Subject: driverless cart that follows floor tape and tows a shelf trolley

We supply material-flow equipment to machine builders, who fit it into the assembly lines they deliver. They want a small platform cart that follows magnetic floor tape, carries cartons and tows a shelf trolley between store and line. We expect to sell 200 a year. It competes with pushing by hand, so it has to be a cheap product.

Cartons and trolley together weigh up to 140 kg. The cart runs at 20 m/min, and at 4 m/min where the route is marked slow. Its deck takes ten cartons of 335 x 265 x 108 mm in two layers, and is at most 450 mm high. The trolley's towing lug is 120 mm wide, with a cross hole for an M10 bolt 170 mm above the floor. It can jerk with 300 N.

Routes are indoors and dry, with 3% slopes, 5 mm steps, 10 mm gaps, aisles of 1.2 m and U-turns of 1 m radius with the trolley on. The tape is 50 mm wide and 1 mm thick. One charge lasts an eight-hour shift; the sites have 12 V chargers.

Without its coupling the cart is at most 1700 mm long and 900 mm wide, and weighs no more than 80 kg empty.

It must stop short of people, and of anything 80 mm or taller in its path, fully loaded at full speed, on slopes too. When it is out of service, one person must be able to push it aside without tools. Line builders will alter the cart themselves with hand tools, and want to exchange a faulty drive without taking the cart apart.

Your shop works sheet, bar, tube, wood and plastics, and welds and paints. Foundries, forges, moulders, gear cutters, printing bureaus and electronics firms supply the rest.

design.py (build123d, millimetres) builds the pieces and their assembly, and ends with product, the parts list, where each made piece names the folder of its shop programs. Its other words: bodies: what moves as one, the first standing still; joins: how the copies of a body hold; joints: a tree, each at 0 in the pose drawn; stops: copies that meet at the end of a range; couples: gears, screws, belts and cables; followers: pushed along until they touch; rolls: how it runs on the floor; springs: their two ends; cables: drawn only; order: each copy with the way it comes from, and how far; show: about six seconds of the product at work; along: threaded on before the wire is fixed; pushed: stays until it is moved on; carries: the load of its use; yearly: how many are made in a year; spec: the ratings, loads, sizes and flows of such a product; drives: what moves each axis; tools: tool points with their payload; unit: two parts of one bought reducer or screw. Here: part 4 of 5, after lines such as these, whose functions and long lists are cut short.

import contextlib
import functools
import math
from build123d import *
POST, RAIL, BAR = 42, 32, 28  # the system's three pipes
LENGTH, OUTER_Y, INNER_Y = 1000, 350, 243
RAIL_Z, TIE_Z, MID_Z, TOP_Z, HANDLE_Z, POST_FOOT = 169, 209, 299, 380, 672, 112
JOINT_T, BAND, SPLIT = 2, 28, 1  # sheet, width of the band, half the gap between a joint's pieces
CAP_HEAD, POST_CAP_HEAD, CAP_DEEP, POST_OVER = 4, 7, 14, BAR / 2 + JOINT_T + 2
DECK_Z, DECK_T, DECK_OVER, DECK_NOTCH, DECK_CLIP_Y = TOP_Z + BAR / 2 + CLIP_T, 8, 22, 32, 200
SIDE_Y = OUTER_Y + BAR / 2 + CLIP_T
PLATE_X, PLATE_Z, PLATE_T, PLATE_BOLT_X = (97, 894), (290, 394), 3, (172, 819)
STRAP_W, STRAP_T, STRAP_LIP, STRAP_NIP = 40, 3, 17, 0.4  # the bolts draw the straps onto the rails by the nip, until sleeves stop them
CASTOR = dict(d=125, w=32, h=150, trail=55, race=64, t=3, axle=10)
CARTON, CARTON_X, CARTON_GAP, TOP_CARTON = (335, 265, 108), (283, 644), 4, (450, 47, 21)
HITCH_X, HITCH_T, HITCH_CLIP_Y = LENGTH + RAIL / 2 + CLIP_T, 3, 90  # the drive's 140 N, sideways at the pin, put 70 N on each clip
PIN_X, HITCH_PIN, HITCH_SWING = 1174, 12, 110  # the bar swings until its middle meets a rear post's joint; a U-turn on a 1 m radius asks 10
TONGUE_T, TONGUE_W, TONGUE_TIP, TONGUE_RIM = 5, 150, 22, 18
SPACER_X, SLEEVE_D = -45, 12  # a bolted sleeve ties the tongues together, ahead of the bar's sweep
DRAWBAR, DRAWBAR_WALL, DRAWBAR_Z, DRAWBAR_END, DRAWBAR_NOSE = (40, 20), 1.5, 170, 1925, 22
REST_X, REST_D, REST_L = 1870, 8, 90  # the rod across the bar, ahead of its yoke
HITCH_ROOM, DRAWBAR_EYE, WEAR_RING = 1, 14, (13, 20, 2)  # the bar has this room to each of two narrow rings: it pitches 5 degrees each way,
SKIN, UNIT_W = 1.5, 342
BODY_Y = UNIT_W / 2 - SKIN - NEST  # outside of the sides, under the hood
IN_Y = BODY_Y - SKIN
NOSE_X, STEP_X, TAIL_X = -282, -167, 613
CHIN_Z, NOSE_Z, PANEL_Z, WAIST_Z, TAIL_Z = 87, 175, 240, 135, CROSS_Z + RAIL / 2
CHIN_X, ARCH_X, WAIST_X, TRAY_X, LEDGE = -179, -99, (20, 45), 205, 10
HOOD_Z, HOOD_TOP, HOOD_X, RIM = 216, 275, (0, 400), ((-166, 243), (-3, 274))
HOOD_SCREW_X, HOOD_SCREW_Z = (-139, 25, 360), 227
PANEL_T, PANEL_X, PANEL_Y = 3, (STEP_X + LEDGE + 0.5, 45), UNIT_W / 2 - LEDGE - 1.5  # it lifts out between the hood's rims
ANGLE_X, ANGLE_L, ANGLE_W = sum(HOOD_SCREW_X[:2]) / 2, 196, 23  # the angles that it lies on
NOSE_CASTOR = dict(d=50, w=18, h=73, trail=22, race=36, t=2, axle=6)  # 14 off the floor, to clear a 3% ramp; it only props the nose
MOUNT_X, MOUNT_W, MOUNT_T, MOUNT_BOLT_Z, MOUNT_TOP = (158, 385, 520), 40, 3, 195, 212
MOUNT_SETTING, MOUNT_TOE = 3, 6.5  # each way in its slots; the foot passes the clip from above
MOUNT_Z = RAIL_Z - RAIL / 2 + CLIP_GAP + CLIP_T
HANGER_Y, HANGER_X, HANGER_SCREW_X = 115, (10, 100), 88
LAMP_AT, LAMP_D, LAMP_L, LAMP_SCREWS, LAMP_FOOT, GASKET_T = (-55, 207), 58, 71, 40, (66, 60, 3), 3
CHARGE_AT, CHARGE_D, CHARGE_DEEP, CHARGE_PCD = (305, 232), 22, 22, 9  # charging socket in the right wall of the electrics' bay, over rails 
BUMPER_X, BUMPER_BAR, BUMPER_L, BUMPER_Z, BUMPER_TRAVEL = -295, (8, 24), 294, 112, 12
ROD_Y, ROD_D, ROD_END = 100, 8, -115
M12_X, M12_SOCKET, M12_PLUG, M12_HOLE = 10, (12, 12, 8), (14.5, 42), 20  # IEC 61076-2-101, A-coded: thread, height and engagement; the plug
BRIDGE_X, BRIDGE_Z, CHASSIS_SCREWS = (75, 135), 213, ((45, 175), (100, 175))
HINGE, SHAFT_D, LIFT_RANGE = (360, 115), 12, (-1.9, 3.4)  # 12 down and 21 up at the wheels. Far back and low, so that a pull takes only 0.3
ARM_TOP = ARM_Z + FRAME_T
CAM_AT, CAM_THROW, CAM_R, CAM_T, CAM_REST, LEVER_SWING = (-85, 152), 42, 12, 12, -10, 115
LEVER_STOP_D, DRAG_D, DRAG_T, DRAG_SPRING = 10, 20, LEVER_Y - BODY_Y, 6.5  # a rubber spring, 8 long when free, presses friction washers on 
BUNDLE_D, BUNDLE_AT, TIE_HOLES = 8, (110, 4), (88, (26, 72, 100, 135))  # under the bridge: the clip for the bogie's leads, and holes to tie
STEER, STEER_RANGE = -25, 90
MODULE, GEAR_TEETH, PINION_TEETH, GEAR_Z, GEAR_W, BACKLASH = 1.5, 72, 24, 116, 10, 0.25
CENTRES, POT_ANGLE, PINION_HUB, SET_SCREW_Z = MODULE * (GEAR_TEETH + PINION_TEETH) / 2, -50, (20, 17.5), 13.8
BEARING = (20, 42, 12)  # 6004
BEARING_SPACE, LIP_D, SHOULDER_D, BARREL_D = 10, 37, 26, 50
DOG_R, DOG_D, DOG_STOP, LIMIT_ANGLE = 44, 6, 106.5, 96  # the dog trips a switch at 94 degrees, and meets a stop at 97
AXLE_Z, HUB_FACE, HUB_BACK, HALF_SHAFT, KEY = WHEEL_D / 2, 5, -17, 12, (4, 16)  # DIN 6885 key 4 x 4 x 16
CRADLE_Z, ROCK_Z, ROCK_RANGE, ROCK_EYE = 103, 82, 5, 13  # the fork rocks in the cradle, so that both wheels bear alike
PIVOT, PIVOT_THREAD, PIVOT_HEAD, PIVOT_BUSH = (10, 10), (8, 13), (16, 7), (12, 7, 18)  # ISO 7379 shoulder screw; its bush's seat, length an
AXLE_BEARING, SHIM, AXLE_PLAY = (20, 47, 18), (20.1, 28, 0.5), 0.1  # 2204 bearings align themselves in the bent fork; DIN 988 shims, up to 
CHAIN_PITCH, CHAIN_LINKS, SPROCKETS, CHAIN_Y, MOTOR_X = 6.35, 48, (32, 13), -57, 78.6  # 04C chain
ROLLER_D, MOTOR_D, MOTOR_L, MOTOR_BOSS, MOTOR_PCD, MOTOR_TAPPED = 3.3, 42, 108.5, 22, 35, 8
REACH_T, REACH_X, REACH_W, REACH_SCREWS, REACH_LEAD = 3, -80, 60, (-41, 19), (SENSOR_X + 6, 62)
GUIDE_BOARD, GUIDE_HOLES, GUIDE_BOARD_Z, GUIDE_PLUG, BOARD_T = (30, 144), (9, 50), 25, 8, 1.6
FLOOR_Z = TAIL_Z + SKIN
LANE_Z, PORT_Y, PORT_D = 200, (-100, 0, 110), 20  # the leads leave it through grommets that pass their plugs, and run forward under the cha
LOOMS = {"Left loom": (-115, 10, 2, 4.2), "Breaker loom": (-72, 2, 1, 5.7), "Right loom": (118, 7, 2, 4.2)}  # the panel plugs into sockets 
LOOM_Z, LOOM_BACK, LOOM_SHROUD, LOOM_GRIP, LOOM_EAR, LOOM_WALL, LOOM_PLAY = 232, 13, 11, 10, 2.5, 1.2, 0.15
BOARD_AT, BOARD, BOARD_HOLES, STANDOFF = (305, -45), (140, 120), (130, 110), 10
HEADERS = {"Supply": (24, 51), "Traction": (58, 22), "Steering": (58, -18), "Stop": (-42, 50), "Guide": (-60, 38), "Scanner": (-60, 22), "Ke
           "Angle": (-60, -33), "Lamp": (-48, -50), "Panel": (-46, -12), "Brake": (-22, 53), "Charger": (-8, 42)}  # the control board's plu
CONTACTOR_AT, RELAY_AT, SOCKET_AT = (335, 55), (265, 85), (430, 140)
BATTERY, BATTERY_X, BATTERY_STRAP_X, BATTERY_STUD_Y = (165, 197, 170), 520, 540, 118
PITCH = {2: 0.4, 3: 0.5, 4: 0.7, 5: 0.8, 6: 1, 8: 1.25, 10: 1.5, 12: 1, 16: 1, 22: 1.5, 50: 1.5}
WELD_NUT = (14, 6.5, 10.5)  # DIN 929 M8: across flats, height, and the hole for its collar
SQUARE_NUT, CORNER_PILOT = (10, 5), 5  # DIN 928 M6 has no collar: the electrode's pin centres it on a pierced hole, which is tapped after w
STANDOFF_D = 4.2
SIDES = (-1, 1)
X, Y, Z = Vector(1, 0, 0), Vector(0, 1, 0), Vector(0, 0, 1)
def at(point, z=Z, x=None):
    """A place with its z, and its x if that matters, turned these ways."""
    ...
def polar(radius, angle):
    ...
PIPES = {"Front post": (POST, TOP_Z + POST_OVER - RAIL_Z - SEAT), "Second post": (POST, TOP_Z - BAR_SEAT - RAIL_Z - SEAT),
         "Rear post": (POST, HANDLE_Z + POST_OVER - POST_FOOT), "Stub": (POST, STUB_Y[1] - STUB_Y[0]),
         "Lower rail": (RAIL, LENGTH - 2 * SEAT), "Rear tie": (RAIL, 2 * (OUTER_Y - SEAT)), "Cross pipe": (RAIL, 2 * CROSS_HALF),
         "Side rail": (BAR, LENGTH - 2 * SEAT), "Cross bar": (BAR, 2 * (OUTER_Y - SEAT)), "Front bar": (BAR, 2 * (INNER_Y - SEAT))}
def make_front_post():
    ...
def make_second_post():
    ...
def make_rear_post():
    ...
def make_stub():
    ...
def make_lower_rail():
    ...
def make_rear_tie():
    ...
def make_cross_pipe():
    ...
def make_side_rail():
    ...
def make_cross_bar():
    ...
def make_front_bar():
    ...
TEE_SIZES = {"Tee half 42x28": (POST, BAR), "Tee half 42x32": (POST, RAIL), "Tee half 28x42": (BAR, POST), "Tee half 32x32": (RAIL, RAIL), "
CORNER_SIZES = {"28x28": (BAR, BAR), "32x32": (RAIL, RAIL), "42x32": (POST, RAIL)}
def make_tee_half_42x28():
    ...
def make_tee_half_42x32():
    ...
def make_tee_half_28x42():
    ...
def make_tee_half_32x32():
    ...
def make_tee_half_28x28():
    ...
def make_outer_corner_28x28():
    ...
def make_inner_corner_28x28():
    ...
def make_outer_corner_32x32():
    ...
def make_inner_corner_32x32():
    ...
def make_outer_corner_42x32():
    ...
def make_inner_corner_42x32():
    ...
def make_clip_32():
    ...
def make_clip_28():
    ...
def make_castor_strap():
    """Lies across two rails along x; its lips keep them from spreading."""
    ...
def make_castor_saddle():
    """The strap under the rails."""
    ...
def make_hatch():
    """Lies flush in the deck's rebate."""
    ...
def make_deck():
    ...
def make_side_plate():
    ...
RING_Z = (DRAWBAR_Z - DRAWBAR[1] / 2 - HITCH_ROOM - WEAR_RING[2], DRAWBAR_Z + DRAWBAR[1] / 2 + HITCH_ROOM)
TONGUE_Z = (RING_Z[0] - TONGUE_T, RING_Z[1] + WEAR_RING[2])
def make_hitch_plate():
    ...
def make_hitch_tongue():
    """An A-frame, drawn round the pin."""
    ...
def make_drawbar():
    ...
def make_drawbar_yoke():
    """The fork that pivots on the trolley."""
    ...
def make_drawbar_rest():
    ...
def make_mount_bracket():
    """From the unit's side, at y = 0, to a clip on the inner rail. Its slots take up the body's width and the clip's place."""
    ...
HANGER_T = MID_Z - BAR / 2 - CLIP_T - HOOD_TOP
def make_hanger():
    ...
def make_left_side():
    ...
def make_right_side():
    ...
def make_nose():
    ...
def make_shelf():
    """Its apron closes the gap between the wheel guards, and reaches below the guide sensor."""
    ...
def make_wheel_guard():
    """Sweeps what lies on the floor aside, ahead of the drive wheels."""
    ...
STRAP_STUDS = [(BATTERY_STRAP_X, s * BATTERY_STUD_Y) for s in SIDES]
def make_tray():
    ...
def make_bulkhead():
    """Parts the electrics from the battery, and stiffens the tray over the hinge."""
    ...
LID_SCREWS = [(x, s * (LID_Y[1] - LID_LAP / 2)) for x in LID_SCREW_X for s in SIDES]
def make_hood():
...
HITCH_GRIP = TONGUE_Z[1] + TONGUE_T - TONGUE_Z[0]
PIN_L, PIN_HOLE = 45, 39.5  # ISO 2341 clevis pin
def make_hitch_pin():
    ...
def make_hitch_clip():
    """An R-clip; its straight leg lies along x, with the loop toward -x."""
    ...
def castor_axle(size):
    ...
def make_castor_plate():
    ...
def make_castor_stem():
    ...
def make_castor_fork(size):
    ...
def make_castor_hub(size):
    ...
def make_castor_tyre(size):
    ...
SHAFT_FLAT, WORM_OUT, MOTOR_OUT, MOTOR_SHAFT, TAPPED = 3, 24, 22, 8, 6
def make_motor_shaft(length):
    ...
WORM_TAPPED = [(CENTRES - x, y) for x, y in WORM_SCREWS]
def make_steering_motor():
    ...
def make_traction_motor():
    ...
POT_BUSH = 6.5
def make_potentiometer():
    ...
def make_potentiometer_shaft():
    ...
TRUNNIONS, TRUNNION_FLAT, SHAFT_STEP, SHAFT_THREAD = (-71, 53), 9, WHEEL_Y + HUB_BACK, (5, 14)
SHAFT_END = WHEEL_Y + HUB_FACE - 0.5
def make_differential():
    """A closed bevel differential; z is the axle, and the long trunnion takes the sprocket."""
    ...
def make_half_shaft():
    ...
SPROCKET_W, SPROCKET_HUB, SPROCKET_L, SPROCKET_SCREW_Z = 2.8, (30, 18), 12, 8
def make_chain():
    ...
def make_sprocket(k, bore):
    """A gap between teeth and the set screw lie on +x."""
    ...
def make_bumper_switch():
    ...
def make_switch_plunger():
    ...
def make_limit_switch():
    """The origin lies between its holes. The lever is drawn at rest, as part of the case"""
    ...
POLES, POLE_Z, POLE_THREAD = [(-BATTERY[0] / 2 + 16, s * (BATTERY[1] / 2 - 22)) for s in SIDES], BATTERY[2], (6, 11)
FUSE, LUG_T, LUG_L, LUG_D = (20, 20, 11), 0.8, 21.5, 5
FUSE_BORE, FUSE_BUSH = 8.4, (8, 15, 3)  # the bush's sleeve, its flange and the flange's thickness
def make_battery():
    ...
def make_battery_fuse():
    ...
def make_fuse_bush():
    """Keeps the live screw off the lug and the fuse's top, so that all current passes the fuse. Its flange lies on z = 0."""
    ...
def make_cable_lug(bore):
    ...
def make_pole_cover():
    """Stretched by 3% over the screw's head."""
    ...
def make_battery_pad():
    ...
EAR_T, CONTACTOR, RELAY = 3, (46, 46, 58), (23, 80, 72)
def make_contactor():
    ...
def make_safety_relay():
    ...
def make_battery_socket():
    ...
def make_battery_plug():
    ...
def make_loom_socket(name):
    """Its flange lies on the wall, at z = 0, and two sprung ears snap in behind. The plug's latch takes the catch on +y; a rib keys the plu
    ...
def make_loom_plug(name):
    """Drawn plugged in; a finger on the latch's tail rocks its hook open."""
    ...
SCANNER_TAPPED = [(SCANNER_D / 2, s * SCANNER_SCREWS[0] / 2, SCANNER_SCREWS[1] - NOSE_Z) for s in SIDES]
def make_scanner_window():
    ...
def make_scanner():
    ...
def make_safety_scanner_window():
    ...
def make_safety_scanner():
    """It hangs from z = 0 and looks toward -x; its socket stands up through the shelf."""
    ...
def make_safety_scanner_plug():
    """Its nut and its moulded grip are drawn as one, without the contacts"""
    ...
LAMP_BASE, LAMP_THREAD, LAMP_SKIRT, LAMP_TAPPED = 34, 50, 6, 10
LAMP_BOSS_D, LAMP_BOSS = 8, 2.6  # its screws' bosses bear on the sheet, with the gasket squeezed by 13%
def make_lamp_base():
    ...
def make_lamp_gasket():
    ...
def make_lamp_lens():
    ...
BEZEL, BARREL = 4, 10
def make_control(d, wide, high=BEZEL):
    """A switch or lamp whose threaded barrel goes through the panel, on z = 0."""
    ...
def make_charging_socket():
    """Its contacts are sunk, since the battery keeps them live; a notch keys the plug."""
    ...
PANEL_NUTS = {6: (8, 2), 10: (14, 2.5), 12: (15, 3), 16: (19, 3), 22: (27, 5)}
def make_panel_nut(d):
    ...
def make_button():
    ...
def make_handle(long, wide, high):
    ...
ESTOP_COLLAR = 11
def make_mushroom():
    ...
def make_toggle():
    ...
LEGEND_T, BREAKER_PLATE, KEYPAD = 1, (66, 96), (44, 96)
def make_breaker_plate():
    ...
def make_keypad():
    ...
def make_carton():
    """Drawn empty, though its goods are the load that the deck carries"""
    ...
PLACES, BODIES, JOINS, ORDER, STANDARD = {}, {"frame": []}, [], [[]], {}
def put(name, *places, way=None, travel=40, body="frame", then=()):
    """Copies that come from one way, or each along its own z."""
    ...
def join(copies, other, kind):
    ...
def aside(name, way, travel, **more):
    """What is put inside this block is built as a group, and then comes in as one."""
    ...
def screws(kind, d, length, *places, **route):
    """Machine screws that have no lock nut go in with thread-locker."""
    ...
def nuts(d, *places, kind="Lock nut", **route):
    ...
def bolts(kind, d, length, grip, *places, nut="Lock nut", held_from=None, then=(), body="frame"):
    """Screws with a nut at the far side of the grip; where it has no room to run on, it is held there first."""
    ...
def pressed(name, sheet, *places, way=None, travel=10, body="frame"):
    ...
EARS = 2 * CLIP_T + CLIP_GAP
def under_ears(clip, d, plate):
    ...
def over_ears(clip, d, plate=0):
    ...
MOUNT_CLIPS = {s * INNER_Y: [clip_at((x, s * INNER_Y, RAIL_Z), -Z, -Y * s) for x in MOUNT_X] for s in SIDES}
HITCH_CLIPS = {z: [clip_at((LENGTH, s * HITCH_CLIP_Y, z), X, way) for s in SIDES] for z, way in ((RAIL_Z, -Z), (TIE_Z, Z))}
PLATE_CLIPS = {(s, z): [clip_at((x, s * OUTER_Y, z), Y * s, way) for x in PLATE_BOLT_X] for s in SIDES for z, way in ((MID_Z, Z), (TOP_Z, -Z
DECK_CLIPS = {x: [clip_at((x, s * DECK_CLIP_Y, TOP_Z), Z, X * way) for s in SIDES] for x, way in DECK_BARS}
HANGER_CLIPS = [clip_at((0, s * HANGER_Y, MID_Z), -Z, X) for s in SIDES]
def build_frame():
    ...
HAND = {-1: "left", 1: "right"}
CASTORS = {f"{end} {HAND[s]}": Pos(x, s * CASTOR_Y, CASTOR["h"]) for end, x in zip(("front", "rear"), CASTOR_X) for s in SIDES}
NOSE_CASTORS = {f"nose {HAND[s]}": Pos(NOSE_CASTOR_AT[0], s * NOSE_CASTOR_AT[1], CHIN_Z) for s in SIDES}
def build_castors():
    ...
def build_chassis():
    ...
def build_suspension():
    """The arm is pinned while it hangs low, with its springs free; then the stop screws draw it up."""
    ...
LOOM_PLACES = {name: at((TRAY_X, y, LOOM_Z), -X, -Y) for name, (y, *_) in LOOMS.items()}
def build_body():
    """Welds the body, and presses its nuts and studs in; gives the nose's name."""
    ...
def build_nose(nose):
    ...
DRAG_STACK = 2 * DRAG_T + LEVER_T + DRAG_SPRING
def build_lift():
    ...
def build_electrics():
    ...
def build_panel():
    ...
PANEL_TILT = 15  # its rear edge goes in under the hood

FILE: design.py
def build_unit():
    build_nose(build_body())
    with aside("chassis", -Z, 200):
        build_chassis()
    screws("Button", 6, 10, *[at((x, s * BODY_Y, z), Y * s) for s in SIDES for x, z in CHASSIS_SCREWS])
    build_suspension()
    build_lift()
    build_electrics()
    for s in SIDES:
        with aside(f"{HAND[s]} panel angle", Z, 40):
            angle, = put("Panel angle", at((ANGLE_X, s * IN_Y, 0), Z, X * s))
            pressed("Clinch nut M4", angle, *[at((x, s * (IN_Y - SKIN), HOOD_SCREW_Z), -Y * s) for x in HOOD_SCREW_X[:2]], *[at((x, y, ANGLE_TOP - SKIN), -Z) for x, y in PANEL_SCREWS if y * s > 0])
    with aside("hood", Z, 80):
        hood, = put("Hood")
        pressed("Clinch nut M4", hood, *[at((x, y, HOOD_TOP - SKIN), -Z) for x, y in [*LID_SCREWS, *[(HANGER_SCREW_X, s * HANGER_Y) for s in SIDES]]])
    screws("Button", 4, 8, *[at((x, s * UNIT_W / 2, HOOD_SCREW_Z), Y * s) for s in SIDES for x in HOOD_SCREW_X])
    with aside("panel", (-X).rotate(Axis.Y, PANEL_TILT), 70, then=[Z * 100], turn={"at": [PANEL_X[1], 0, ANGLE_TOP], "axis": [0, 1, 0], "angle": PANEL_TILT}):
        build_panel()
    screws("Button", 4, 8, *[Pos(x, y, PANEL_Z) for x, y in PANEL_SCREWS])
    for name, place in LOOM_PLACES.items():  # the panel comes wired; its looms pass under the bridge, and are plugged in through the lid's opening
        join(put(f"{name} plug", place, travel=LOOM_SHROUD + 2, then=[Z * 100]), f"{name} socket-1", "snap")
    put("Lid", Pos(0, 0, HOOD_TOP))
    screws("Button", 4, 6, *[Pos(x, y, HOOD_TOP + SKIN) for x, y in LID_SCREWS])


def build_hitch():
    with aside("hitch", X, 30):
        plate, = put("Hitch plate", Pos(HITCH_X))
        tongues = join(put("Hitch tongue", *[Pos(PIN_X, 0, z) for z in TONGUE_Z], way=X), plate, "weld")
        for tongue, z in zip(tongues, RING_Z):
            join(put("Wear ring", Pos(PIN_X, 0, z), way=X), tongue, "weld")
    bolts("Button", 6, 16, HITCH_T + EARS, *[under_ears(clip, RAIL, HITCH_T) for clips in HITCH_CLIPS.values() for clip in clips], then=[-X * 30, Y * 25, Z * 400])
    put("Tongue spacer", Pos(PIN_X + SPACER_X, 0, TONGUE_Z[0] + TONGUE_T), way=Y, travel=60)
    bolts("Hex", 8, 50, HITCH_GRIP, Pos(PIN_X + SPACER_X, 0, TONGUE_Z[0] + HITCH_GRIP))
    with aside("drawbar", X, 60):
        bar, = put("Drawbar", Pos(PIN_X, 0, DRAWBAR_Z), body="drawbar")
        join(put("Drawbar yoke", Pos(DRAWBAR_END, 0, DRAWBAR_Z), way=X, body="drawbar"), bar, "weld")
        join(put("Drawbar rest", at((REST_X, 0, DRAWBAR_Z + (DRAWBAR[1] + REST_D) / 2), Y, Z), way=Z, body="drawbar"), bar, "weld")
    pin, = put("Hitch pin", Pos(PIN_X, 0, TONGUE_Z[0] + HITCH_GRIP), travel=45, body="hitch pin")
    join(put("Hitch clip", at((PIN_X, 0, TONGUE_Z[0] + HITCH_GRIP - PIN_HOLE), Z, -X), way=X, travel=30, body="hitch pin"), pin, "snap")


LUG_Z = [FLOOR_Z + POLE_Z, FLOOR_Z + POLE_Z + FUSE[2]]  # minus, and plus on its fuse


def build_battery():
    """It goes in through the deck's hatch."""
    put("Battery", Pos(BATTERY_X, 0, FLOOR_Z), travel=300)
    with aside("battery strap", Z, 300):
        strap, = put("Battery strap", Pos(BATTERY_STRAP_X, 0, FLOOR_Z))
        join(put("Battery pad", Pos(BATTERY_STRAP_X, 0, FLOOR_Z + BATTERY[2]), way=-Z, travel=180), strap, "glue")
    nuts(6, *[Pos(x, y, FLOOR_Z + SKIN) for x, y in STRAP_STUDS], travel=18)
    put("Battery fuse", Pos(BATTERY_X + POLES[1][0], POLES[1][1], LUG_Z[0]))
    minus, plus = [at((BATTERY_X + x, y, z), Z, Y) for (x, y), z in zip(POLES, LUG_Z)]
    put("Cable lug", minus)
    put("Fuse lug", plus)
    put("Fuse bush", plus * Pos(0, 0, LUG_T))
    put("Washer M6", plus * Pos(0, 0, LUG_T + FUSE_BUSH[2]))
    for seat, length in ((minus * Pos(0, 0, LUG_T), 10), (plus * Pos(0, 0, LUG_T + FUSE_BUSH[2] + STOP_WASHER[2]), 25)):
        screw, = screws("Cap", POLE_THREAD[0], length, seat)
        pressed("Pole cover", screw, seat)


def build_cart():
    build_frame()
    build_castors()
    set_back = {}  # the brackets stand back in their slots while the unit slides in; their bolts are tightened last
    for s in SIDES:
        brackets = put("Mount bracket", *[at((x, s * BODY_Y, MOUNT_Z), Z, X * s) for x in MOUNT_X], way=-Y * s, travel=30, then=[Z * 300])
        set_back.update(dict.fromkeys(brackets, [0, s * MOUNT_SETTING / 2, 0]))
        bolts("Button", 6, 16, MOUNT_T + EARS, *[over_ears(clip, RAIL, MOUNT_T) for clip in MOUNT_CLIPS[s * INNER_Y]], held_from=-X, then=[-Z * 200])
    with aside("drive unit", -X, TAIL_X + 40, aside=set_back):
        build_unit()
    screws("Button", 8, 16, *[at((x, s * (BODY_Y + MOUNT_T), MOUNT_BOLT_Z), Y * s) for s in SIDES for x in MOUNT_X])
    put("Hanger", *[Pos(0, s * HANGER_Y, HOOD_TOP) for s in SIDES], way=-X, travel=150)
    screws("Button", 6, 12, *[over_ears(clip, BAR) for clip in HANGER_CLIPS])
    screws("Button", 4, 12, *[Pos(HANGER_SCREW_X, s * HANGER_Y, HOOD_TOP + HANGER_T) for s in SIDES])
    build_hitch()
    for s in SIDES:
        put("Side plate", Pos(0, s * (SIDE_Y + PLATE_T / 2)), way=Y * s)
        bolts("Button", 6, 16, PLATE_T + EARS, *[under_ears(clip, BAR, PLATE_T) for z in (MID_Z, TOP_Z) for clip in PLATE_CLIPS[s, z]], then=[-Y * s * 30, Z * 150])
    deck, = put("Deck", Pos(0, 0, DECK_Z), travel=60)
    for x, clips in DECK_CLIPS.items():
        bolts("Countersunk", 6, 20, DECK_T + EARS, *[under_ears(clip, BAR, DECK_T) for clip in clips], then=[-Z * 40, X * math.copysign(LENGTH * 0.8, x - LENGTH / 2)])
    build_battery()
    hatch, = join(put("Hatch", Pos(0, 0, DECK_Z)), deck, "rests")
    stacks = [Pos(x, s * (CARTON[1] + CARTON_GAP) / 2, DECK_Z + DECK_T) for x in CARTON_X for s in SIDES]
    lower = join(join(put("Carton", *stacks), deck, "rests"), hatch, "rests")
    upper = put("Carton", *[stack * Pos(0, 0, CARTON[2]) for stack in stacks])
    top, = put("Carton", Pos(*TOP_CARTON[:2], DECK_Z + DECK_T + 2 * CARTON[2]) * Rot(0, 0, TOP_CARTON[2]))
    JOINS.extend([[a, b, "rests"] for a, b in zip(upper, lower)] + [[top, b, "rests"] for b in upper])


build_cart()


def copies(name, shape):
    return [place * shape for place in PLACES[name]]


if __name__ == "__main__":
    assembly = Compound(children=[
        *copies("Cross pipe", make_cross_pipe()),  # Cross pipe
        *copies("Clip 32", make_clip_32()),  # Clip 32
        *copies("Rail cap", make_cap(RAIL, RAIL, CAP_HEAD)),  # Rail cap
        *copies("Lower rail", make_lower_rail()),  # Lower rail
        *copies("Rear tie", make_rear_tie()),  # Rear tie
        *copies("Stub", make_stub()),  # Stub
        *copies("Front post", make_front_post()),  # Front post
        *copies("Second post", make_second_post()),  # Second post
        *copies("Rear post", make_rear_post()),  # Rear post
        *copies("Outer corner 42x32", make_outer_corner_42x32()),  # Outer corner 42x32
        *copies("Inner corner 42x32", make_inner_corner_42x32()),  # Inner corner 42x32
        *copies("Weld nut M6", make_square_nut()),  # Weld nut M6
        *copies("Outer corner 32x32", make_outer_corner_32x32()),  # Outer corner 32x32
        *copies("Inner corner 32x32", make_inner_corner_32x32()),  # Inner corner 32x32
        *copies("Tee half 32x32", make_tee_half_32x32()),  # Tee half 32x32
        *copies("Stub cap", make_cap(POST, POST, CAP_HEAD)),  # Stub cap
        *copies("Front bar", make_front_bar()),  # Front bar
        *copies("Clip 28", make_clip_28()),  # Clip 28
        *copies("Cross bar", make_cross_bar()),  # Cross bar
        *copies("Side rail", make_side_rail()),  # Side rail
        *copies("Tee half 42x32", make_tee_half_42x32()),  # Tee half 42x32
        *copies("Tee half 42x28", make_tee_half_42x28()),  # Tee half 42x28
        *copies("Outer corner 28x28", make_outer_corner_28x28()),  # Outer corner 28x28
        *copies("Inner corner 28x28", make_inner_corner_28x28()),  # Inner corner 28x28
        *copies("Tee half 28x42", make_tee_half_28x42()),  # Tee half 28x42
        *copies("Tee half 28x28", make_tee_half_28x28()),  # Tee half 28x28
        *copies("Post cap", make_cap(POST, POST + 2 * JOINT_T, POST_CAP_HEAD)),  # Post cap
        *copies("Foot cap", make_cap(POST, POST, CAP_HEAD)),  # Foot cap
        *copies("Castor saddle", make_castor_saddle()),  # Castor saddle
        *copies("Strap sleeve", make_washer(8.4, SLEEVE_D, RAIL - STRAP_NIP)),  # Strap sleeve
        *copies("Castor strap", make_castor_strap()),  # Castor strap
        *copies("Swivel castor plate", make_castor_plate()),  # Swivel castor plate
        *copies("Swivel castor fork", make_castor_fork(CASTOR)),  # Swivel castor fork

        *copies("Swivel castor hub", make_castor_hub(CASTOR)),  # Swivel castor hub
        *copies("Swivel castor tyre", make_castor_tyre(CASTOR)),  # Swivel castor tyre
        *copies("Locked castor plate", make_castor_plate()),  # Locked castor plate
        *copies("Locked castor fork", make_castor_fork(CASTOR)),  # Locked castor fork
        *copies("Locked castor hub", make_castor_hub(CASTOR)),  # Locked castor hub
        *copies("Locked castor tyre", make_castor_tyre(CASTOR)),  # Locked castor tyre
        *copies("Mount bracket", make_mount_bracket()),  # Mount bracket
        *copies("Left side", make_left_side()),  # Left side
        *copies("Nose", make_nose()),  # Nose
        *copies("Clinch nut M4", make_clinch_nut(4)),  # Clinch nut M4
        *copies("Tray", make_tray()),  # Tray
        *copies("Shelf", make_shelf()),  # Shelf
        *copies("Battery stop", make_battery_stop()),  # Battery stop
        *copies("Hinge bracket", make_hinge_bracket()),  # Hinge bracket
        *copies("Bulkhead", make_bulkhead()),  # Bulkhead
        *copies("Right side", make_right_side()),  # Right side
        *copies("Wheel guard", make_wheel_guard()),  # Wheel guard
        *copies("Weld nut M8", make_weld_nut()),  # Weld nut M8
        *copies("Standoff", make_washer(3, STANDOFF_D, STANDOFF)),  # Standoff
        *copies("Short stud", make_pin(4, 12)),  # Short stud
        *copies("Long stud", make_pin(4, 25)),  # Long stud
        *copies("Strap stud", make_pin(6, 16)),  # Strap stud
        *copies("Wall grommet", make_wall_grommet()),  # Wall grommet
        *copies("Left loom socket", make_loom_socket("Left loom")),  # Left loom socket
        *copies("Left loom plug", make_loom_plug("Left loom")),  # Left loom plug
        *copies("Breaker loom socket", make_loom_socket("Breaker loom")),  # Breaker loom socket
        *copies("Breaker loom plug", make_loom_plug("Breaker loom")),  # Breaker loom plug
        *copies("Right loom socket", make_loom_socket("Right loom")),  # Right loom socket
        *copies("Right loom plug", make_loom_plug("Right loom")),  # Right loom plug
        *copies("Cable clip", make_cable_clip(3)),  # Cable clip
        *copies("Nose castor stem", make_castor_stem()),  # Nose castor stem
        *copies("Nose castor fork", make_castor_fork(NOSE_CASTOR)),  # Nose castor fork
        *copies("Nose castor hub", make_castor_hub(NOSE_CASTOR)),  # Nose castor hub
        *copies("Nose castor tyre", make_castor_tyre(NOSE_CASTOR)),  # Nose castor tyre
        *copies("Hole plug", make_hole_plug()),  # Hole plug
        *copies("Charging socket", make_charging_socket()),  # Charging socket
        *copies("Bumper switch", make_bumper_switch()),  # Bumper switch
        *copies("Switch plunger", make_switch_plunger()),  # Switch plunger
        *copies("Rod bush", make_rod_bush()),  # Rod bush
        *copies("Bumper rod", make_bumper_rod()),  # Bumper rod
        *copies("Circlip 8", make_circlip(ROD_D)),  # Circlip 8
        *copies("Switch disc", make_switch_disc()),  # Switch disc
        *copies("Bumper spring", make_bumper_spring()),  # Bumper spring
        *copies("Rod guide", make_rod_guide()),  # Rod guide
        *copies("Bumper bar", make_bumper_bar()),  # Bumper bar
        *copies("Bumper strip", make_bumper_strip()),  # Bumper strip
        *copies("Bumper cap", make_bumper_cap()),  # Bumper cap
        *copies("Safety scanner", make_safety_scanner()),  # Safety scanner
        *copies("Safety scanner window", make_safety_scanner_window()),  # Safety scanner window
        *copies("Safety scanner plug", make_safety_scanner_plug()),  # Safety scanner plug
        *copies("Grommet", make_grommet(SKIN)),  # Grommet
        *copies("Scanner", make_scanner()),  # Scanner
        *copies("Scanner window", make_scanner_window()),  # Scanner window
        *copies("Scanner roof", make_scanner_roof()),  # Scanner roof
        *copies("Lamp gasket", make_lamp_gasket()),  # Lamp gasket
        *copies("Lamp base", make_lamp_base()),  # Lamp base
        *copies("Lamp lens", make_lamp_lens()),  # Lamp lens
        *copies("Chassis", make_chassis()),  # Chassis
        *copies("Clinch nut M6", make_clinch_nut(6)),  # Clinch nut M6
        *copies("Shaft bush", make_shaft_bush()),  # Shaft bush
        *copies("Bundle clip", make_cable_clip(BUNDLE_D)),  # Bundle clip
        *copies("Swing arm", make_swing_arm()),  # Swing arm
        *copies("Arm tail", make_arm_tail()),  # Arm tail
        *copies("Spindle housing", make_spindle_housing()),  # Spindle housing
        *copies("Bearing inner ring", make_inner_ring(BEARING)),  # Bearing inner ring
        *copies("Bearing outer ring", make_outer_ring(BEARING)),  # Bearing outer ring
        *copies("Bearing spacer", make_bearing_spacer()),  # Bearing spacer
        *copies("Inner spacer", make_washer(20.2, 25, BEARING_SPACE)),  # Inner spacer
        *copies("Steering motor", make_steering_motor()),  # Steering motor
        *copies("Steering motor shaft", make_motor_shaft(WORM_OUT)),  # Steering motor shaft
        *copies("Potentiometer", make_potentiometer()),  # Potentiometer
        *copies("Potentiometer shaft", make_potentiometer_shaft()),  # Potentiometer shaft
        *copies("Panel nut M10", make_panel_nut(10)),  # Panel nut M10
        *copies("Steering pinion", make_steering_pinion()),  # Steering pinion
        *copies("Sensor pinion", make_sensor_pinion()),  # Sensor pinion
        *copies("Limit switch", make_limit_switch()),  # Limit switch
        *copies("Washer M2", make_washer(2.2, 5, 0.3)),  # Washer M2
        *copies("Spring post", make_spring_post()),  # Spring post
        *copies("Fork", make_fork()),  # Fork
        *copies("Cradle", make_cradle()),  # Cradle
        *copies("Pivot bush", make_pivot_bush()),  # Pivot bush
        *copies("Pivot screw", make_pivot_screw()),  # Pivot screw
        *copies("Sensor bracket", make_sensor_bracket()),  # Sensor bracket
        *copies("Bracket grommet", make_grommet(REACH_T)),  # Bracket grommet
        *copies("Sensor case", make_sensor_case()),  # Sensor case
        *copies("Guide board", make_guide_board()),  # Guide board
        *copies("Spindle", make_spindle()),  # Spindle
        *copies("Steering gear", make_steering_gear()),  # Steering gear
        *copies("Steering dog", make_spring_pin(DOG_D, 20)),  # Steering dog
        *copies("Lead grip", make_lead_grip()),  # Lead grip
        *copies("Differential", make_differential()),  # Differential
        *copies("Left half shaft", make_half_shaft()),  # Left half shaft
        *copies("Right half shaft", make_half_shaft()),  # Right half shaft
        *copies("Axle housing", make_axle_housing()),  # Axle housing
        *copies("Shim", make_washer(*SHIM)),  # Shim
        *copies("Axle bearing inner ring", make_inner_ring(AXLE_BEARING)),  # Axle bearing inner ring
        *copies("Axle bearing outer ring", make_outer_ring(AXLE_BEARING)),  # Axle bearing outer ring
        *copies("Traction motor", make_traction_motor()),  # Traction motor
        *copies("Traction motor shaft", make_motor_shaft(MOTOR_OUT)),  # Traction motor shaft
        *copies("Motor plate", make_motor_plate()),  # Motor plate
        *copies("Washer M5", make_washer(5.3, 10, 1)),  # Washer M5
        *copies("Cable tie", make_cable_tie()),  # Cable tie
        *copies("Large sprocket", make_sprocket(0, BEARING[0])),  # Large sprocket
        *copies("Small sprocket", make_sprocket(1, MOTOR_SHAFT)),  # Small sprocket
        *copies("Chain", make_chain()),  # Chain
        *copies("Chain cover", make_chain_cover()),  # Chain cover
        *copies("Key", make_key()),  # Key
        *copies("Wheel hub", make_wheel_hub()),  # Wheel hub
        *copies("Drive tyre", make_drive_tyre()),  # Drive tyre
        *copies("Hub washer", make_washer(5.3, 15, 1)),  # Hub washer
        *copies("Circlip 20", make_circlip(20)),  # Circlip 20
        *copies("Lift spring", make_lift_spring()),  # Lift spring
        *copies("Hinge pin", make_hinge_pin()),  # Hinge pin
        *copies("E-clip 10", make_e_clip()),  # E-clip 10
        *copies("Stop washer", make_washer(*STOP_WASHER)),  # Stop washer
        *copies("Washer M6", make_washer(6.4, 12, 1.6)),  # Washer M6
        *copies("Cam", make_cam()),  # Cam
        *copies("Cam shaft", make_cam_shaft()),  # Cam shaft
        *copies("Lever", make_lever()),  # Lever
        *copies("Lever stud", make_pin(6, 12)),  # Lever stud
        *copies("Knob", make_knob()),  # Knob
        *copies("Cam pin", make_spring_pin(CAM_PIN, 2 * CAM_R)),  # Cam pin
        *copies("Friction washer", make_washer(LEVER_STOP_D + 0.2, DRAG_D, DRAG_T)),  # Friction washer
        *copies("Lever stop", make_washer(6.4, LEVER_STOP_D, DRAG_STACK)),  # Lever stop
        *copies("Rubber spring", make_washer(LEVER_STOP_D + 0.2, DRAG_D, DRAG_SPRING)),  # Rubber spring
        *copies("Control board", make_control_board()),  # Control board
        *copies("Contactor", make_contactor()),  # Contactor
        *copies("Safety relay", make_safety_relay()),  # Safety relay
        *copies("Battery socket", make_battery_socket()),  # Battery socket
        *copies("Battery plug", make_battery_plug()),  # Battery plug
        *copies("Panel angle", make_panel_angle()),  # Panel angle
        *copies("Hood", make_hood()),  # Hood
        *copies("Panel", make_panel()),  # Panel
        *copies("Keypad", make_keypad()),  # Keypad
        *copies("Yellow ring", make_washer(22.3, 54, LEGEND_T)),  # Yellow ring
        *copies("Breaker plate", make_breaker_plate()),  # Breaker plate
        *copies("Stop button body", make_control(16, 24)),  # Stop button body
        *copies("Stop button cap", make_button()),  # Stop button cap
        *copies("Panel nut M16", make_panel_nut(16)),  # Panel nut M16
        *copies("Start button body", make_control(16, 24)),  # Start button body
        *copies("Start button cap", make_button()),  # Start button cap
        *copies("Reset button body", make_control(16, 24)),  # Reset button body
        *copies("Reset button cap", make_button()),  # Reset button cap
        *copies("Speed button body", make_control(16, 24)),  # Speed button body
        *copies("Speed button cap", make_button()),  # Speed button cap
        *copies("Selector body", make_control(16, 24)),  # Selector body
        *copies("Selector knob", make_handle(22, 10, 14)),  # Selector knob
        *copies("Battery lamp", make_control(12, 17, 6)),  # Battery lamp
        *copies("Panel nut M12", make_panel_nut(12)),  # Panel nut M12
        *copies("Rocker body", make_control(12, 17)),  # Rocker body
        *copies("Rocker", make_handle(46, 17, 7)),  # Rocker
        *copies("Emergency stop body", make_control(22, 29, ESTOP_COLLAR)),  # Emergency stop body
        *copies("Emergency stop head", make_mushroom()),  # Emergency stop head
        *copies("Panel nut M22", make_panel_nut(22)),  # Panel nut M22
        *copies("Breaker", make_control(12, 16, 9)),  # Breaker
        *copies("Toggle switch", make_toggle()),  # Toggle switch
        *copies("Panel nut M6", make_panel_nut(6)),  # Panel nut M6
        *copies("Lid", make_lid()),  # Lid
        *copies("Hanger", make_hanger()),  # Hanger
        *copies("Hitch plate", make_hitch_plate()),  # Hitch plate
        *copies("Hitch tongue", make_hitch_tongue()),  # Hitch tongue
        *copies("Wear ring", make_washer(*WEAR_RING)),  # Wear ring
        *copies("Tongue spacer", make_washer(8.4, SLEEVE_D, HITCH_GRIP - 2 * TONGUE_T)),  # Tongue spacer
        *copies("Drawbar", make_drawbar()),  # Drawbar
        *copies("Drawbar yoke", make_drawbar_yoke()),  # Drawbar yoke
        *copies("Drawbar rest", make_drawbar_rest()),  # Drawbar rest
        *copies("Hitch pin", make_hitch_pin()),  # Hitch pin
        *copies("Hitch clip", make_hitch_clip()),  # Hitch clip
        *copies("Side plate", make_side_plate()),  # Side plate
        *copies("Deck", make_deck()),  # Deck
        *copies("Battery", make_battery()),  # Battery
        *copies("Battery strap", make_battery_strap()),  # Battery strap
        *copies("Battery pad", make_battery_pad()),  # Battery pad
        *copies("Battery fuse", make_battery_fuse()),  # Battery fuse
        *copies("Cable lug", make_cable_lug(6.4)),  # Cable lug
        *copies("Fuse lug", make_cable_lug(FUSE_BORE)),  # Fuse lug
        *copies("Fuse bush", make_fuse_bush()),  # Fuse bush
        *copies("Pole cover", make_pole_cover()),  # Pole cover
        *copies("Hatch", make_hatch()),  # Hatch
        *copies("Carton", make_carton()),  # Carton
        *copies("Button screw M4x10", make_screw("Button", 4, 10)),  # Button screw M4x10
        *copies("Button screw M4x12", make_screw("Button", 4, 12)),  # Button screw M4x12
        *copies("Button screw M4x16", make_screw("Button", 4, 16)),  # Button screw M4x16
        *copies("Button screw M4x6", make_screw("Button", 4, 6)),  # Button screw M4x6
        *copies("Button screw M4x8", make_screw("Button", 4, 8)),  # Button screw M4x8
        *copies("Button screw M5x10", make_screw("Button", 5, 10)),  # Button screw M5x10
        *copies("Button screw M6x10", make_screw("Button", 6, 10)),  # Button screw M6x10
        *copies("Button screw M6x12", make_screw("Button", 6, 12)),  # Button screw M6x12
        *copies("Button screw M6x16", make_screw("Button", 6, 16)),  # Button screw M6x16
        *copies("Button screw M6x20", make_screw("Button", 6, 20)),  # Button screw M6x20
        *copies("Button screw M6x30", make_screw("Button", 6, 30)),  # Button screw M6x30
        *copies("Button screw M6x35", make_screw("Button", 6, 35)),  # Button screw M6x35
        *copies("Button screw M6x40", make_screw("Button", 6, 40)),  # Button screw M6x40
        *copies("Button screw M6x45", make_screw("Button", 6, 45)),  # Button screw M6x45
        *copies("Button screw M6x50", make_screw("Button", 6, 50)),  # Button screw M6x50
        *copies("Button screw M8x16", make_screw("Button", 8, 16)),  # Button screw M8x16
        *copies("Cap screw M2x12", make_screw("Cap", 2, 12)),  # Cap screw M2x12
        *copies("Cap screw M3x16", make_screw("Cap", 3, 16)),  # Cap screw M3x16
        *copies("Cap screw M4x40", make_screw("Cap", 4, 40)),  # Cap screw M4x40
        *copies("Cap screw M5x10", make_screw("Cap", 5, 10)),  # Cap screw M5x10
        *copies("Cap screw M5x12", make_screw("Cap", 5, 12)),  # Cap screw M5x12
        *copies("Cap screw M5x20", make_screw("Cap", 5, 20)),  # Cap screw M5x20
        *copies("Cap screw M6x10", make_screw("Cap", 6, 10)),  # Cap screw M6x10
        *copies("Cap screw M6x25", make_screw("Cap", 6, 25)),  # Cap screw M6x25
        *copies("Countersunk screw M4x10", make_screw("Countersunk", 4, 10)),  # Countersunk screw M4x10
        *copies("Countersunk screw M5x16", make_screw("Countersunk", 5, 16)),  # Countersunk screw M5x16
        *copies("Countersunk screw M6x20", make_screw("Countersunk", 6, 20)),  # Countersunk screw M6x20
        *copies("Hex screw M8x50", make_screw("Hex", 8, 50)),  # Hex screw M8x50
        *copies("Hex screw M8x55", make_screw("Hex", 8, 55)),  # Hex screw M8x55
        *copies("Lock nut M10", make_lock_nut(10)),  # Lock nut M10
        *copies("Lock nut M4", make_lock_nut(4)),  # Lock nut M4
        *copies("Lock nut M5", make_lock_nut(5)),  # Lock nut M5
        *copies("Lock nut M6", make_lock_nut(6)),  # Lock nut M6
        *copies("Lock nut M8", make_lock_nut(8)),  # Lock nut M8
        *copies("Nut M2", make_nut(2)),  # Nut M2
        *copies("Nut M3", make_nut(3)),  # Nut M3
        *copies("Pan screw M3x6", make_screw("Pan", 3, 6)),  # Pan screw M3x6
        *copies("Set screw M4x6", make_screw("Set", 4, 6)),  # Set screw M4x6
        *copies("Tapping screw 2.9x9.5", make_screw("Tapping", 2.9, 9.5)),  # Tapping screw 2.9x9.5
        *copies("Tapping screw 4.2x9.5", make_screw("Tapping", 4.2, 9.5)),  # Tapping screw 4.2x9.5
    ])


# ======================================================================== Product
def made(material, finish, *names):
    return {name: {"folder": name.lower().replace(" ", "_"), "material": material, "finish": finish} for name in names}


def unit(bought, *parts, **more):
    """The parts of something bought: name, material, finish, grams, and its threads."""
    return {name: {"bought": bought, "material": material, "finish": finish, "grams": grams, **({"threads": threads} if threads else {}), **more} for name, material, finish, grams, *threads in parts}


def thread(male, d, start, end):
    return {"male": male, "d": d, "pitch": PITCH[d], "from": list(start), "to": list(end)}


def tapped(d, points, deep):
    return [thread(False, d, (x, y, 0), (x, y, deep)) for x, y in points]


def barrel(d):
    return thread(True, d, (0, 0, 0), (0, 0, -BARREL))


def lamp_thread(male):
    return thread(male, LAMP_THREAD, (0, 0, LAMP_BASE), (0, 0, LAMP_BASE - LAMP_SKIRT - 2 * (not male)))


def castor_unit(bought, kind, top, size, grams, *threads):
    return unit(bought, (f"{kind} {top}", "zinc steel", "zinc steel", grams[0], *threads), (f"{kind} fork", "zinc steel", "zinc steel", grams[1]),
                (f"{kind} hub", "PP", size, grams[2]), (f"{kind} tyre", "polyurethane", "black rubber" if top == "plate" else "grey rubber", grams[3]))


def loom_connector(name, amps):
    poles = LOOMS[name][1] * LOOMS[name][2]
    kind, grams = f"keyed, {poles} crimp contacts at {LOOMS[name][3]} pitch, {amps} A", round(1.5 + 0.25 * poles, 1)
    return {**unit(f"snap-in panel connector, {kind}", (f"{name} socket", "PA66", "white plastic", grams)), **unit(f"latching cable connector, {kind}", (f"{name} plug", "PA66", "white plastic", grams))}


def button(name, colour):
    return unit(f"{name.lower()}, push button 16 mm, momentary, 3 A", (f"{name} body", "PA6", "black plastic", 9, barrel(16)), (f"{name} cap", "PC", f"{colour} plastic", 2))


STEEL, MILD, STRONG, BRIGHT, ALLOY, SHEET_ALLOY = "steel DC01", "mild steel S235", "structural steel S355", "steel C45", "aluminium 6061-T6", "aluminium 5052-H32"
YELLOW, WHITE, BLACK, ZINC = "#f0cc10 paint", "#f2eee6 paint", "black paint", "zinc steel"
PIECES = {
    **made(MILD, YELLOW, *PIPES),
    **made(STEEL, BLACK, *TEE_SIZES, *[f"{side} corner {size}" for side in ("Outer", "Inner") for size in CORNER_SIZES], "Clip 32", "Clip 28", "Panel angle"),
    **made(STEEL, WHITE, "Left side", "Right side", "Nose", "Battery stop", "Tray", "Bulkhead"), **made(STRONG, WHITE, "Shelf", "Wheel guard", "Hinge bracket"), **made(SHEET_ALLOY, WHITE, "Hood"),
    **made(MILD, BLACK, "Chassis", "Fork"),
    **made(STRONG, BLACK, "Mount bracket", "Hitch plate", "Hitch tongue", "Swing arm", "Arm tail", "Cradle"),
    **made(STEEL, ZINC, "Battery strap", "Rod guide", "Switch disc"),
    **made(MILD, ZINC, "Castor strap", "Castor saddle"), **made(STRONG, ZINC, "Cam", "Lever", "Cam shaft", "Motor plate"),
    **made(MILD, "#b8963e zinc steel", "Drawbar", "Drawbar rest"), **made(STRONG, "#b8963e zinc steel", "Drawbar yoke"),
    **made(BRIGHT, "blackened steel", "Spindle", "Hinge pin", "Spring post", "Bumper rod", "Steering pinion", "Sensor pinion"),
    **made(ALLOY, "aluminium", "Spindle housing", "Bearing spacer", "Axle housing", "Wheel hub", "Steering gear", "Bumper bar"),
    **made(SHEET_ALLOY, YELLOW, "Side plate"), **made(SHEET_ALLOY, BLACK, "Lid", "Panel", "Hanger"), **made(SHEET_ALLOY, "aluminium", "Sensor bracket"), **made(STEEL, "#cfc6ae paint", "Scanner roof"),
    **made("plywood", BLACK, "Deck", "Hatch"), **made("PA12", "black plastic", "Chain cover", "Sensor case", "Bumper cap"), **made("TPU", "black rubber", "Drive tyre"), **made("rubber EPDM", "black rubber", "Bumper strip", "Lamp gasket"),
    **made("spring steel", "steel", "Lift spring", "Bumper spring"), **made("FR4", "green", "Control board", "Guide board"),
    **{name: {"bought": size} for name, size in {
        **STANDARD, "Clinch nut M4": "CLINCH M4", "Clinch nut M6": "CLINCH M6", "Standoff": "STANDOFF M3x10", "Short stud": "STUD M4x12", "Long stud": "STUD M4x25", "Strap stud": "STUD M6x16",
        "Lever stud": "STUD M6x12", "E-clip 10": "DIN6799 10", "Washer M2": "ISO7089 M2", "Washer M5": "ISO7089 M5", "Washer M6": "ISO7089 M6", "Bearing inner ring": "BEARING 6004", "Bearing outer ring": "BEARING 6004"}.items()},
    **unit("square weld nut DIN 928 M6", ("Weld nut M6", "mild steel", BLACK, 3, *tapped(6, [(0, 0)], SQUARE_NUT[1]))),
    **unit("weld nut DIN 929 M8", ("Weld nut M8", "mild steel", "steel", 6, *tapped(8, [(0, 0)], WELD_NUT[1]))),
    **unit("large washer ISO 7093 M5, 5.3 x 15 x 1", ("Hub washer", "steel", "blackened steel", 1.2)),
    **unit("large washer ISO 7093 M6, 6.4 x 18 x 1.6", ("Stop washer", "steel", ZINC, 2.8)),
    **unit("shaft circlip DIN 471 8 x 0.8, groove 7.6 x 0.9", ("Circlip 8", "spring steel", "blackened steel", 0.2), flexible=True),
    **unit("shaft circlip DIN 471 20 x 1.2, groove 19 x 1.3", ("Circlip 20", "spring steel", "blackened steel", 1.3), flexible=True),
    **unit("parallel key with round ends, DIN 6885, 4 x 4 x 16", ("Key", BRIGHT, "steel", 2)),
    **unit("flanged plain bush 12 x 14 x 4, flange 20", ("Shaft bush", "acetal (POM)", "grey plastic", 0.5)),
    **unit("flanged plain bush 10 x 12 x 7, flange 18, plastic", ("Pivot bush", "acetal (POM)", "grey plastic", 0.6)),
    **unit("shoulder screw 10 x 10, M8, ISO 7379, 12.9", ("Pivot screw", "steel", "blackened steel", 21, thread(True, PIVOT_THREAD[0], (0, 0, 0), (0, 0, -PIVOT_THREAD[1])))),
    **unit("self-aligning ball bearing 2204-2RS, 20 x 47 x 18", ("Axle bearing inner ring", "steel", "steel", 37), ("Axle bearing outer ring", "steel", "steel", 103)),
    **unit("shim ring 20 x 28 x 0.5, steel, DIN 988", ("Shim", "steel", "steel", 1.2)),
    **unit("spacer sleeve 6.4 x 10 x 20.5", ("Lever stop", "steel", ZINC, 7.5)),
    **unit("nylon spacer washer 10.2 x 20 x 5", ("Friction washer", "PA66", "white plastic", 1.3)),
    **unit("hollow rubber spring 10.2 x 20 x 8, 70 Shore A", ("Rubber spring", "rubber", "black rubber", 2.2)),
    **unit("slit snap-in bush 8 x 10 x 5.5, flange 15, for 1.5 sheet", ("Rod bush", "acetal (POM)", "grey plastic", 0.4), flexible=True),
    **unit("roll pin ISO 8752, 4 x 24", ("Cam pin", "spring steel", "blackened steel", 1.4)),
    **unit("roll pin ISO 8752, 6 x 20", ("Steering dog", "spring steel", "blackened steel", 2.7)),
    **unit("ball handle 25 with M6 brass insert, DIN 319", ("Knob", "phenolic and brass", "black plastic", 13, *tapped(KNOB_THREAD[0], [(0, 0)], KNOB_THREAD[1]))),
    **unit("headed pin with cross hole, ISO 2341, 12 x 45", ("Hitch pin", "steel", ZINC, 49)),
    **unit("spring cotter DIN 11024, wire 2.5", ("Hitch clip", "spring steel", ZINC, 4.1), flexible=True),
    **unit("spacer ring 20.2 x 25 x 10", ("Inner spacer", "steel", "steel", 13.4)),
    **unit("spacer sleeve 8.4 x 12 x 26", ("Tongue spacer", "steel", ZINC, 11.8)),
    **unit("small washer ISO 7092 M12, 13 x 20 x 2, unplated", ("Wear ring", "mild steel", BLACK, 2.8)),
    **unit("spacer sleeve 8.4 x 12 x 31.6", ("Strap sleeve", "steel", ZINC, 14.3)),
    **unit("domed tube end plug for tube dia. 42 x 1", ("Post cap", "polyethylene", "black plastic", 9)),
    **unit("tube end plug for tube dia. 42 x 1", ("Stub cap", "polyethylene", "black plastic", 7)),
    **unit("tube end plug for tube dia. 42 x 1, yellow", ("Foot cap", "polyethylene", "#f0cc10 plastic", 7)),
    **unit("tube end plug for tube dia. 32 x 1", ("Rail cap", "polyethylene", "black plastic", 4.5)),
    **unit("hole plug 22 mm, flat head 26.5", ("Hole plug", "PA66", "#e4e0d8 plastic", 1.5)),
    **unit("slit nylon snap-in grommet, hole 12, bore 9.6, for 1.5 sheet", ("Grommet", "PA66", "black plastic", 0.4), flexible=True),
    **unit("slit nylon snap-in grommet, hole 12, bore 9.6, for 3 sheet", ("Bracket grommet", "PA66", "black plastic", 0.5), flexible=True),
    **unit("nylon P-clip for a 3 mm cable, M4", ("Cable clip", "PA66", "black plastic", 0.5)),
    **unit("nylon P-clip for an 8 mm bundle, M4", ("Bundle clip", "PA66", "black plastic", 0.7)),
    **unit("multi-hole insert for a cable gland, 13.5 x 8, four slit holes of 3, 60 Shore A", ("Lead grip", "rubber", "black rubber", 1.1)),
    **unit("nylon cable tie, 3.6 wide, 200 long", ("Cable tie", "PA66", "black plastic", 0.9), flexible=True),
    **castor_unit("swivel castor, top plate 125 x 76, 125 x 32 polyurethane, 120 kg", "Swivel castor", "plate", "#8c9496 plastic", (330, 330, 170, 170)),
    **castor_unit("castor with its swivel locked, top plate 125 x 76, 125 x 32 polyurethane, 120 kg", "Locked castor", "plate", "#8c9496 plastic", (330, 330, 170, 170)),
    **castor_unit("swivel castor, stem M10 x 15, 50 x 18, 40 kg", "Nose castor", "stem", "grey plastic", (45, 57, 16, 16), thread(True, 10, (0, 0, 0), (0, 0, 15))),
    **unit("planetary gear motor 42 mm, 12 V, 160 rpm at 1.5 N m, 5.5 A, with thermal cut-out and spring-applied brake 0.1 N m, 12 V 5 W",
           ("Traction motor", "steel and zinc", ZINC, 800, *tapped(4, MOTOR_SCREWS, -MOTOR_TAPPED)), ("Traction motor shaft", BRIGHT, "steel", 11)),
    **unit("worm gear motor 12 V 30 rpm, 1.8 N m, 1.2 A, 58 x 40, shaft 8 x 24", ("Steering motor", "zinc alloy", "zinc alloy", 390, *tapped(4, WORM_TAPPED, -TAPPED)), ("Steering motor shaft", BRIGHT, "steel", 12)),
    **unit("ten-turn potentiometer 10k, shaft 6, bush M10 x 0.75", ("Potentiometer", "PBT", "#2a4f9e plastic", 17, {**thread(True, 10, (0, 0, 0), (0, 0, POT_BUSH)), "pitch": 0.75}), ("Potentiometer shaft", "brass", "nickel", 7)),
    **unit("differential gearbox, 10 N m", ("Differential", "steel", "blackened steel", 620),
           *[(f"{hand} half shaft", BRIGHT, "steel", 120, thread(False, 5, (0, 0, SHAFT_END), (0, 0, SHAFT_END - SHAFT_THREAD[1]))) for hand in ("Left", "Right")]),
    **unit("roller chain 04C-1, simplex, 48 pitches", ("Chain", "steel", "grey steel", 42)),
    **{name: piece for k, (name, bore, grams) in enumerate((("Large sprocket", 20, 95), ("Small sprocket", 8, 24))) for name, piece in unit(
        f"sprocket 04C-1, {SPROCKETS[k]} teeth, bore {bore}, set screw M4",
        (name, BRIGHT, "steel", grams, thread(False, 4, *[(r, 0, SPROCKET_SCREW_Z - SPROCKET_W / 2) for r in (SPROCKET_HUB[k] / 2, bore / 2)]))).items()},
    **unit("V3 microswitch with pin plunger, changeover, 5 A", ("Bumper switch", "PBT", "black plastic", 6), ("Switch plunger", "PBT", "red plastic", 0.1)),
    **unit("roller-lever limit switch, subminiature, 5 A", ("Limit switch", "PBT", "black plastic", 2)),
    **unit("sealed lead battery 12 V 38 Ah, 197 x 165 x 170", ("Battery", "ABS and lead", "#b9bab5 plastic", 12000,
           *[thread(False, POLE_THREAD[0], (x, y, POLE_Z), (x, y, POLE_Z - POLE_THREAD[1])) for x, y in POLES])),
    **unit("battery terminal fuse 25 A, hole 8.4", ("Battery fuse", "ceramic and copper", "black plastic", 14)),
    **unit("insulating shoulder bush for M6, 6.2 x 8 x 10.8, flange 15 x 3", ("Fuse bush", "PPS-GF40", "red plastic", 1.1)),
    **unit("insulated ring lug M8, 2.5 mm2", ("Fuse lug", "copper", "tin", 1.5)),
    **unit("charging socket 22 mm, keyed, three sunk contacts, 30 A", ("Charging socket", "PA66", "black plastic", 14, barrel(CHARGE_D))),
    **unit("push-in rubber grommet for a 20 mm hole, 20 x 15, 1.5 mm panel", ("Wall grommet", "rubber", "black rubber", 1.6), flexible=True),
    **unit("insulated ring lug M6, 2.5 mm2", ("Cable lug", "copper", "tin", 1.2)),
    **unit("push-on pole cover for an M6 head", ("Pole cover", "rubber", "black rubber", 2.6)),
    **unit("self-adhesive EPDM foam strip 30 x 6", ("Battery pad", "foam", "black rubber", 4)),
    **unit("polarised battery connector, socket and plug, 50 A", ("Battery socket", "PC", "grey plastic", 35), ("Battery plug", "PC", "grey plastic", 35)),
    **loom_connector("Left loom", 6), **loom_connector("Right loom", 6), **loom_connector("Breaker loom", 25),
    **unit("DC contactor 12 V coil 4 W with suppressor diode, 30 A, two poles in series, mirror contact", ("Contactor", "PBT", "black plastic", 190)),
    **unit("safety relay 12 V 2 W, one latching and two self-resetting two-channel inputs, contactor feedback, two force-guided safety outputs 6 A, two volt-free signal contacts", ("Safety relay", "PA66", "yellow plastic", 160)),
    **unit("laser obstacle scanner 12 V 3 W, 180 degrees, 2.8 m, three PNP outputs, M4 brass inserts", ("Scanner", "PC", "black plastic", 190, *[thread(False, 4, p, (p[0] - 8, *p[1:])) for p in SCANNER_TAPPED]), ("Scanner window", "PC", "#d9a050 plastic", 4)),
    **unit("solid-state safety laser scanner 12 V 3 W, PL c, 150 degrees, protective field 1.1 m, 60 ms, two OSSD outputs, M12 socket, steel sleeves for its screws",
           ("Safety scanner", "PC", "black plastic", 160, thread(True, M12_SOCKET[0], (M12_X, 0, M12_SOCKET[1]), (M12_X, 0, 0))), ("Safety scanner window", "PC", "#38181c plastic", 10)),
    **unit("M12 cable connector, A-coded, straight, four poles, 4 A, moulded on its lead", ("Safety scanner plug", "brass and TPU", "black plastic", 14, *tapped(M12_SOCKET[0], [(0, 0)], M12_SOCKET[2]))),
    **unit("LED flashing lamp 12 V 3 W", ("Lamp base", "ABS", "white plastic", 60, *[thread(False, 4, *[(s * LAMP_SCREWS / 2, 0, z) for z in (-LAMP_BOSS, LAMP_TAPPED)]) for s in SIDES], lamp_thread(False)),
           ("Lamp lens", "PC", "#e8e8ec plastic", 18, lamp_thread(True))),
    **button("Stop button", "#e0305a"), **button("Start button", "#30c8a0"), **button("Reset button", "white"), **button("Speed button", "#ece08c"),
    **unit("selector switch 16 mm, three positions, 3 A", ("Selector body", "PA6", "black plastic", 10, barrel(16)), ("Selector knob", "PA6", "black plastic", 3)),
    **unit("rocker switch, bush 12 mm, 3 A", ("Rocker body", "PA6", "black plastic", 6, barrel(12)), ("Rocker", "aluminium", "aluminium", 8)),
    **unit("battery indicator lamp 12 mm, LED, 12 V DC", ("Battery lamp", "PC", "#7a4a34 plastic", 5, barrel(12))),
    **unit("emergency stop button 22 mm, 38 mm head, twist release, 2 NC", ("Emergency stop body", "PA6", "black plastic", 42, barrel(22)), ("Emergency stop head", "PA6", "#a82420 plastic", 14)),
    **unit("emergency stop legend ring 22 x 54", ("Yellow ring", "PVC", "#e8dc50 plastic", 2.5)),

    **unit("thermal circuit breaker 15 A, push on and push off, bush 12 mm", ("Breaker", "PBT", "black plastic", 16, barrel(12))),
    **unit("legend plate for a circuit breaker", ("Breaker plate", "PVC", "white plastic", 8)),
    **unit("toggle switch M6, on-on, SPDT, 3 A", ("Toggle switch", "steel", "nickel", 4.5, barrel(6))),
    **unit("membrane keypad 3 x 4, self-adhesive", ("Keypad", "PET", "#ece6ea plastic", 7)),
    **{name: piece for d, (flats, high) in PANEL_NUTS.items() for name, piece in unit(
        f"panel nut M{d}", (f"Panel nut M{d}", "brass", "nickel", round((0.866 * flats ** 2 - 0.785 * d ** 2) * high * 0.0085, 1), {**thread(False, d, (0, 0, 0), (0, 0, high)), **({"pitch": 0.75} if d == 10 else {})})).items()},
    **unit("corrugated carton 335 x 265 x 108", ("Carton", "card", "#b5835a paint", 190), prop=True),
}


def joint(name, on, moves, point, axis, kind="hinge", **more):
    return {"name": name, "type": kind, "on": on, "moves": moves, "at": [round(v, 3) for v in point], "axis": [round(v, 5) for v in axis], **more}


AXLE, AXLE_WAY = (0, 0, AXLE_Z), Y.rotate(Axis.Z, STEER)
ROLLERS = {**{name: (place, CASTOR) for name, place in CASTORS.items()}, **{name: (place, NOSE_CASTOR) for name, place in NOSE_CASTORS.items()}}
JOINTS = [
    joint("lift", "frame", "arm", (HINGE[0], 0, HINGE[1]), Y, range=list(LIFT_RANGE), holds_by="load"),  # the floor holds it against its springs
    joint("steering", "arm", "bogie", (0, 0, ARM_TOP), Z, range=[-STEER_RANGE - STEER, STEER_RANGE - STEER]),
    joint("axle rock", "bogie", "axle", (0, 0, ROCK_Z), X.rotate(Axis.Z, STEER), range=[-ROCK_RANGE, ROCK_RANGE], holds_by="load", after={"lever": LEVER_SWING}),  # always free to follow the floor; over a level one, only the lifted axle can rock
    joint("traction", "axle", "cage", AXLE, -AXLE_WAY),
    joint("differential", "cage", "left wheel", AXLE, -AXLE_WAY),
    joint("right wheel", "cage", "right wheel", AXLE, -AXLE_WAY),
    joint("traction rotor", "axle", "traction rotor", (*polar(MOTOR_X, STEER), AXLE_Z), -AXLE_WAY),
    joint("steering rotor", "arm", "steering rotor", (CENTRES, 0, GEAR_Z), Z),
    joint("sensor rotor", "arm", "sensor rotor", (*POT_AT, GEAR_Z), Z),
    joint("lever", "frame", "lever", (CAM_AT[0], 0, CAM_AT[1]), Y, range=[0, LEVER_SWING]),
    joint("bumper", "frame", "bumper", (BUMPER_X, 0, BUMPER_Z), X, "slide", range=[0, BUMPER_TRAVEL]),
    joint("hitch", "frame", "drawbar", (PIN_X, 0, DRAWBAR_Z), Z, range=[-HITCH_SWING, HITCH_SWING]),
    joint("hitch pin", "frame", "hitch pin", (PIN_X, 0, DRAWBAR_Z), Z, slack=True),
    *[joint(f"{name} swivel", "frame", f"{name} fork", place.position, Z) for name, (place, size) in ROLLERS.items() if f"{name} fork" in BODIES],
    *[joint(f"{name} wheel", f"{name} fork" if f"{name} fork" in BODIES else "frame", f"{name} wheel", place.position + castor_axle(size), -Y) for name, (place, size) in ROLLERS.items()],
]


# ======================================================================== Cables
def lead(d, colour, *corners):
    """A cable along these corners, (x, y, z) or (x, y, z, body), with each bend rounded."""
    points, bodies = [Vector(*c[:3]) for c in corners], [c[3] if len(c) > 3 else "frame" for c in corners]
    ways, runs = [(b - a).normalized() for a, b in zip(points, points[1:])], [(b - a).length for a, b in zip(points, points[1:])]
    through = [(bodies[0], points[0], ways[0])]
    for k in range(1, len(ways)):
        room = min(runs[k - 1] * (0.9 if k == 1 else 0.48), runs[k] * (0.9 if k == len(ways) - 1 else 0.48))
        back = min(room, max(4, 5 * d * math.tan(math.radians(ways[k - 1].get_angle(ways[k])) / 2)))
        through += [(bodies[k], points[k] - ways[k - 1] * back, ways[k - 1]), (bodies[k], points[k] + ways[k] * back, ways[k])]
    through.append((bodies[-1], points[-1], ways[-1]))
    return {"d": d, "finish": f"{colour} plastic", "through": [[body, [round(v, 2) for v in p], [round(v, 3) for v in way]] for body, p, way in through]}


OVER_Z, BOARD_TOP, LANE_X = 246, TAIL_Z + STANDOFF + BOARD_T, 155  # over the switchgear; the leads have fanned out by LANE_X
RELAY_FACE, POLE_TOP, INLET_Z = RELAY_AT[0] - RELAY[0] / 2, FLOOR_Z + CONTACTOR[2] + 10, BOARD_TOP + 12
LOW_Z, LOOM_FRONT, LOOM_REAR = LANE_Z - 12, TRAY_X - LOOM_SHROUD - LOOM_GRIP, TRAY_X + LOOM_BACK  # the lanes under the panel's looms; where these enter plug and socket
LEFT_PORT, MIDDLE_PORT, RIGHT_PORT = PORT_Y


def through_wall(port, seat, lane, z=LANE_Z):
    """Forward through its seat in a grommet of the tray's front wall, and over to a lane."""
    return [*[(TRAY_X - s * 15, port + seat[0], LANE_Z + seat[1]) for s in SIDES], (LANE_X, lane, z)]


def over_header(name, offset=0, z=LANE_Z):
    x, y = BOARD_AT[0] + HEADERS[name][0], BOARD_AT[1] + HEADERS[name][1] + offset
    return [(x, y, INLET_Z if name == "Traction" else BOARD_TOP), (x, y, z)]


def on_bogie(*points, body="bogie"):
    return [(*Vector(p).rotate(Axis.Z, STEER), body) for p in points]


def down_the_spindle(name, offset, in_clip, x, y):
    """Through the clip under the bridge; from there a loop over the steering axis leaves room for lift and twist."""
    top, lane, z = Vector(x, y).rotate(Axis.Z, STEER), BUNDLE_AT[1] + in_clip[0], BRIDGE_Z - CLIP_BAND - BUNDLE_D / 2 + in_clip[1]
    past = [(BOARD_AT[0] - 40, in_clip[0], LANE_Z + in_clip[1])] * (name == "Traction")  # the other plugs' leads
    return [*over_header(name, offset, LANE_Z + 2 * in_clip[1]), *past, *through_wall(MIDDLE_PORT, in_clip, lane, z), (60, lane, z), (32, lane, 226 + in_clip[1]), (top.X, top.Y, 226 + in_clip[1]), *on_bogie((x, y, 175))]
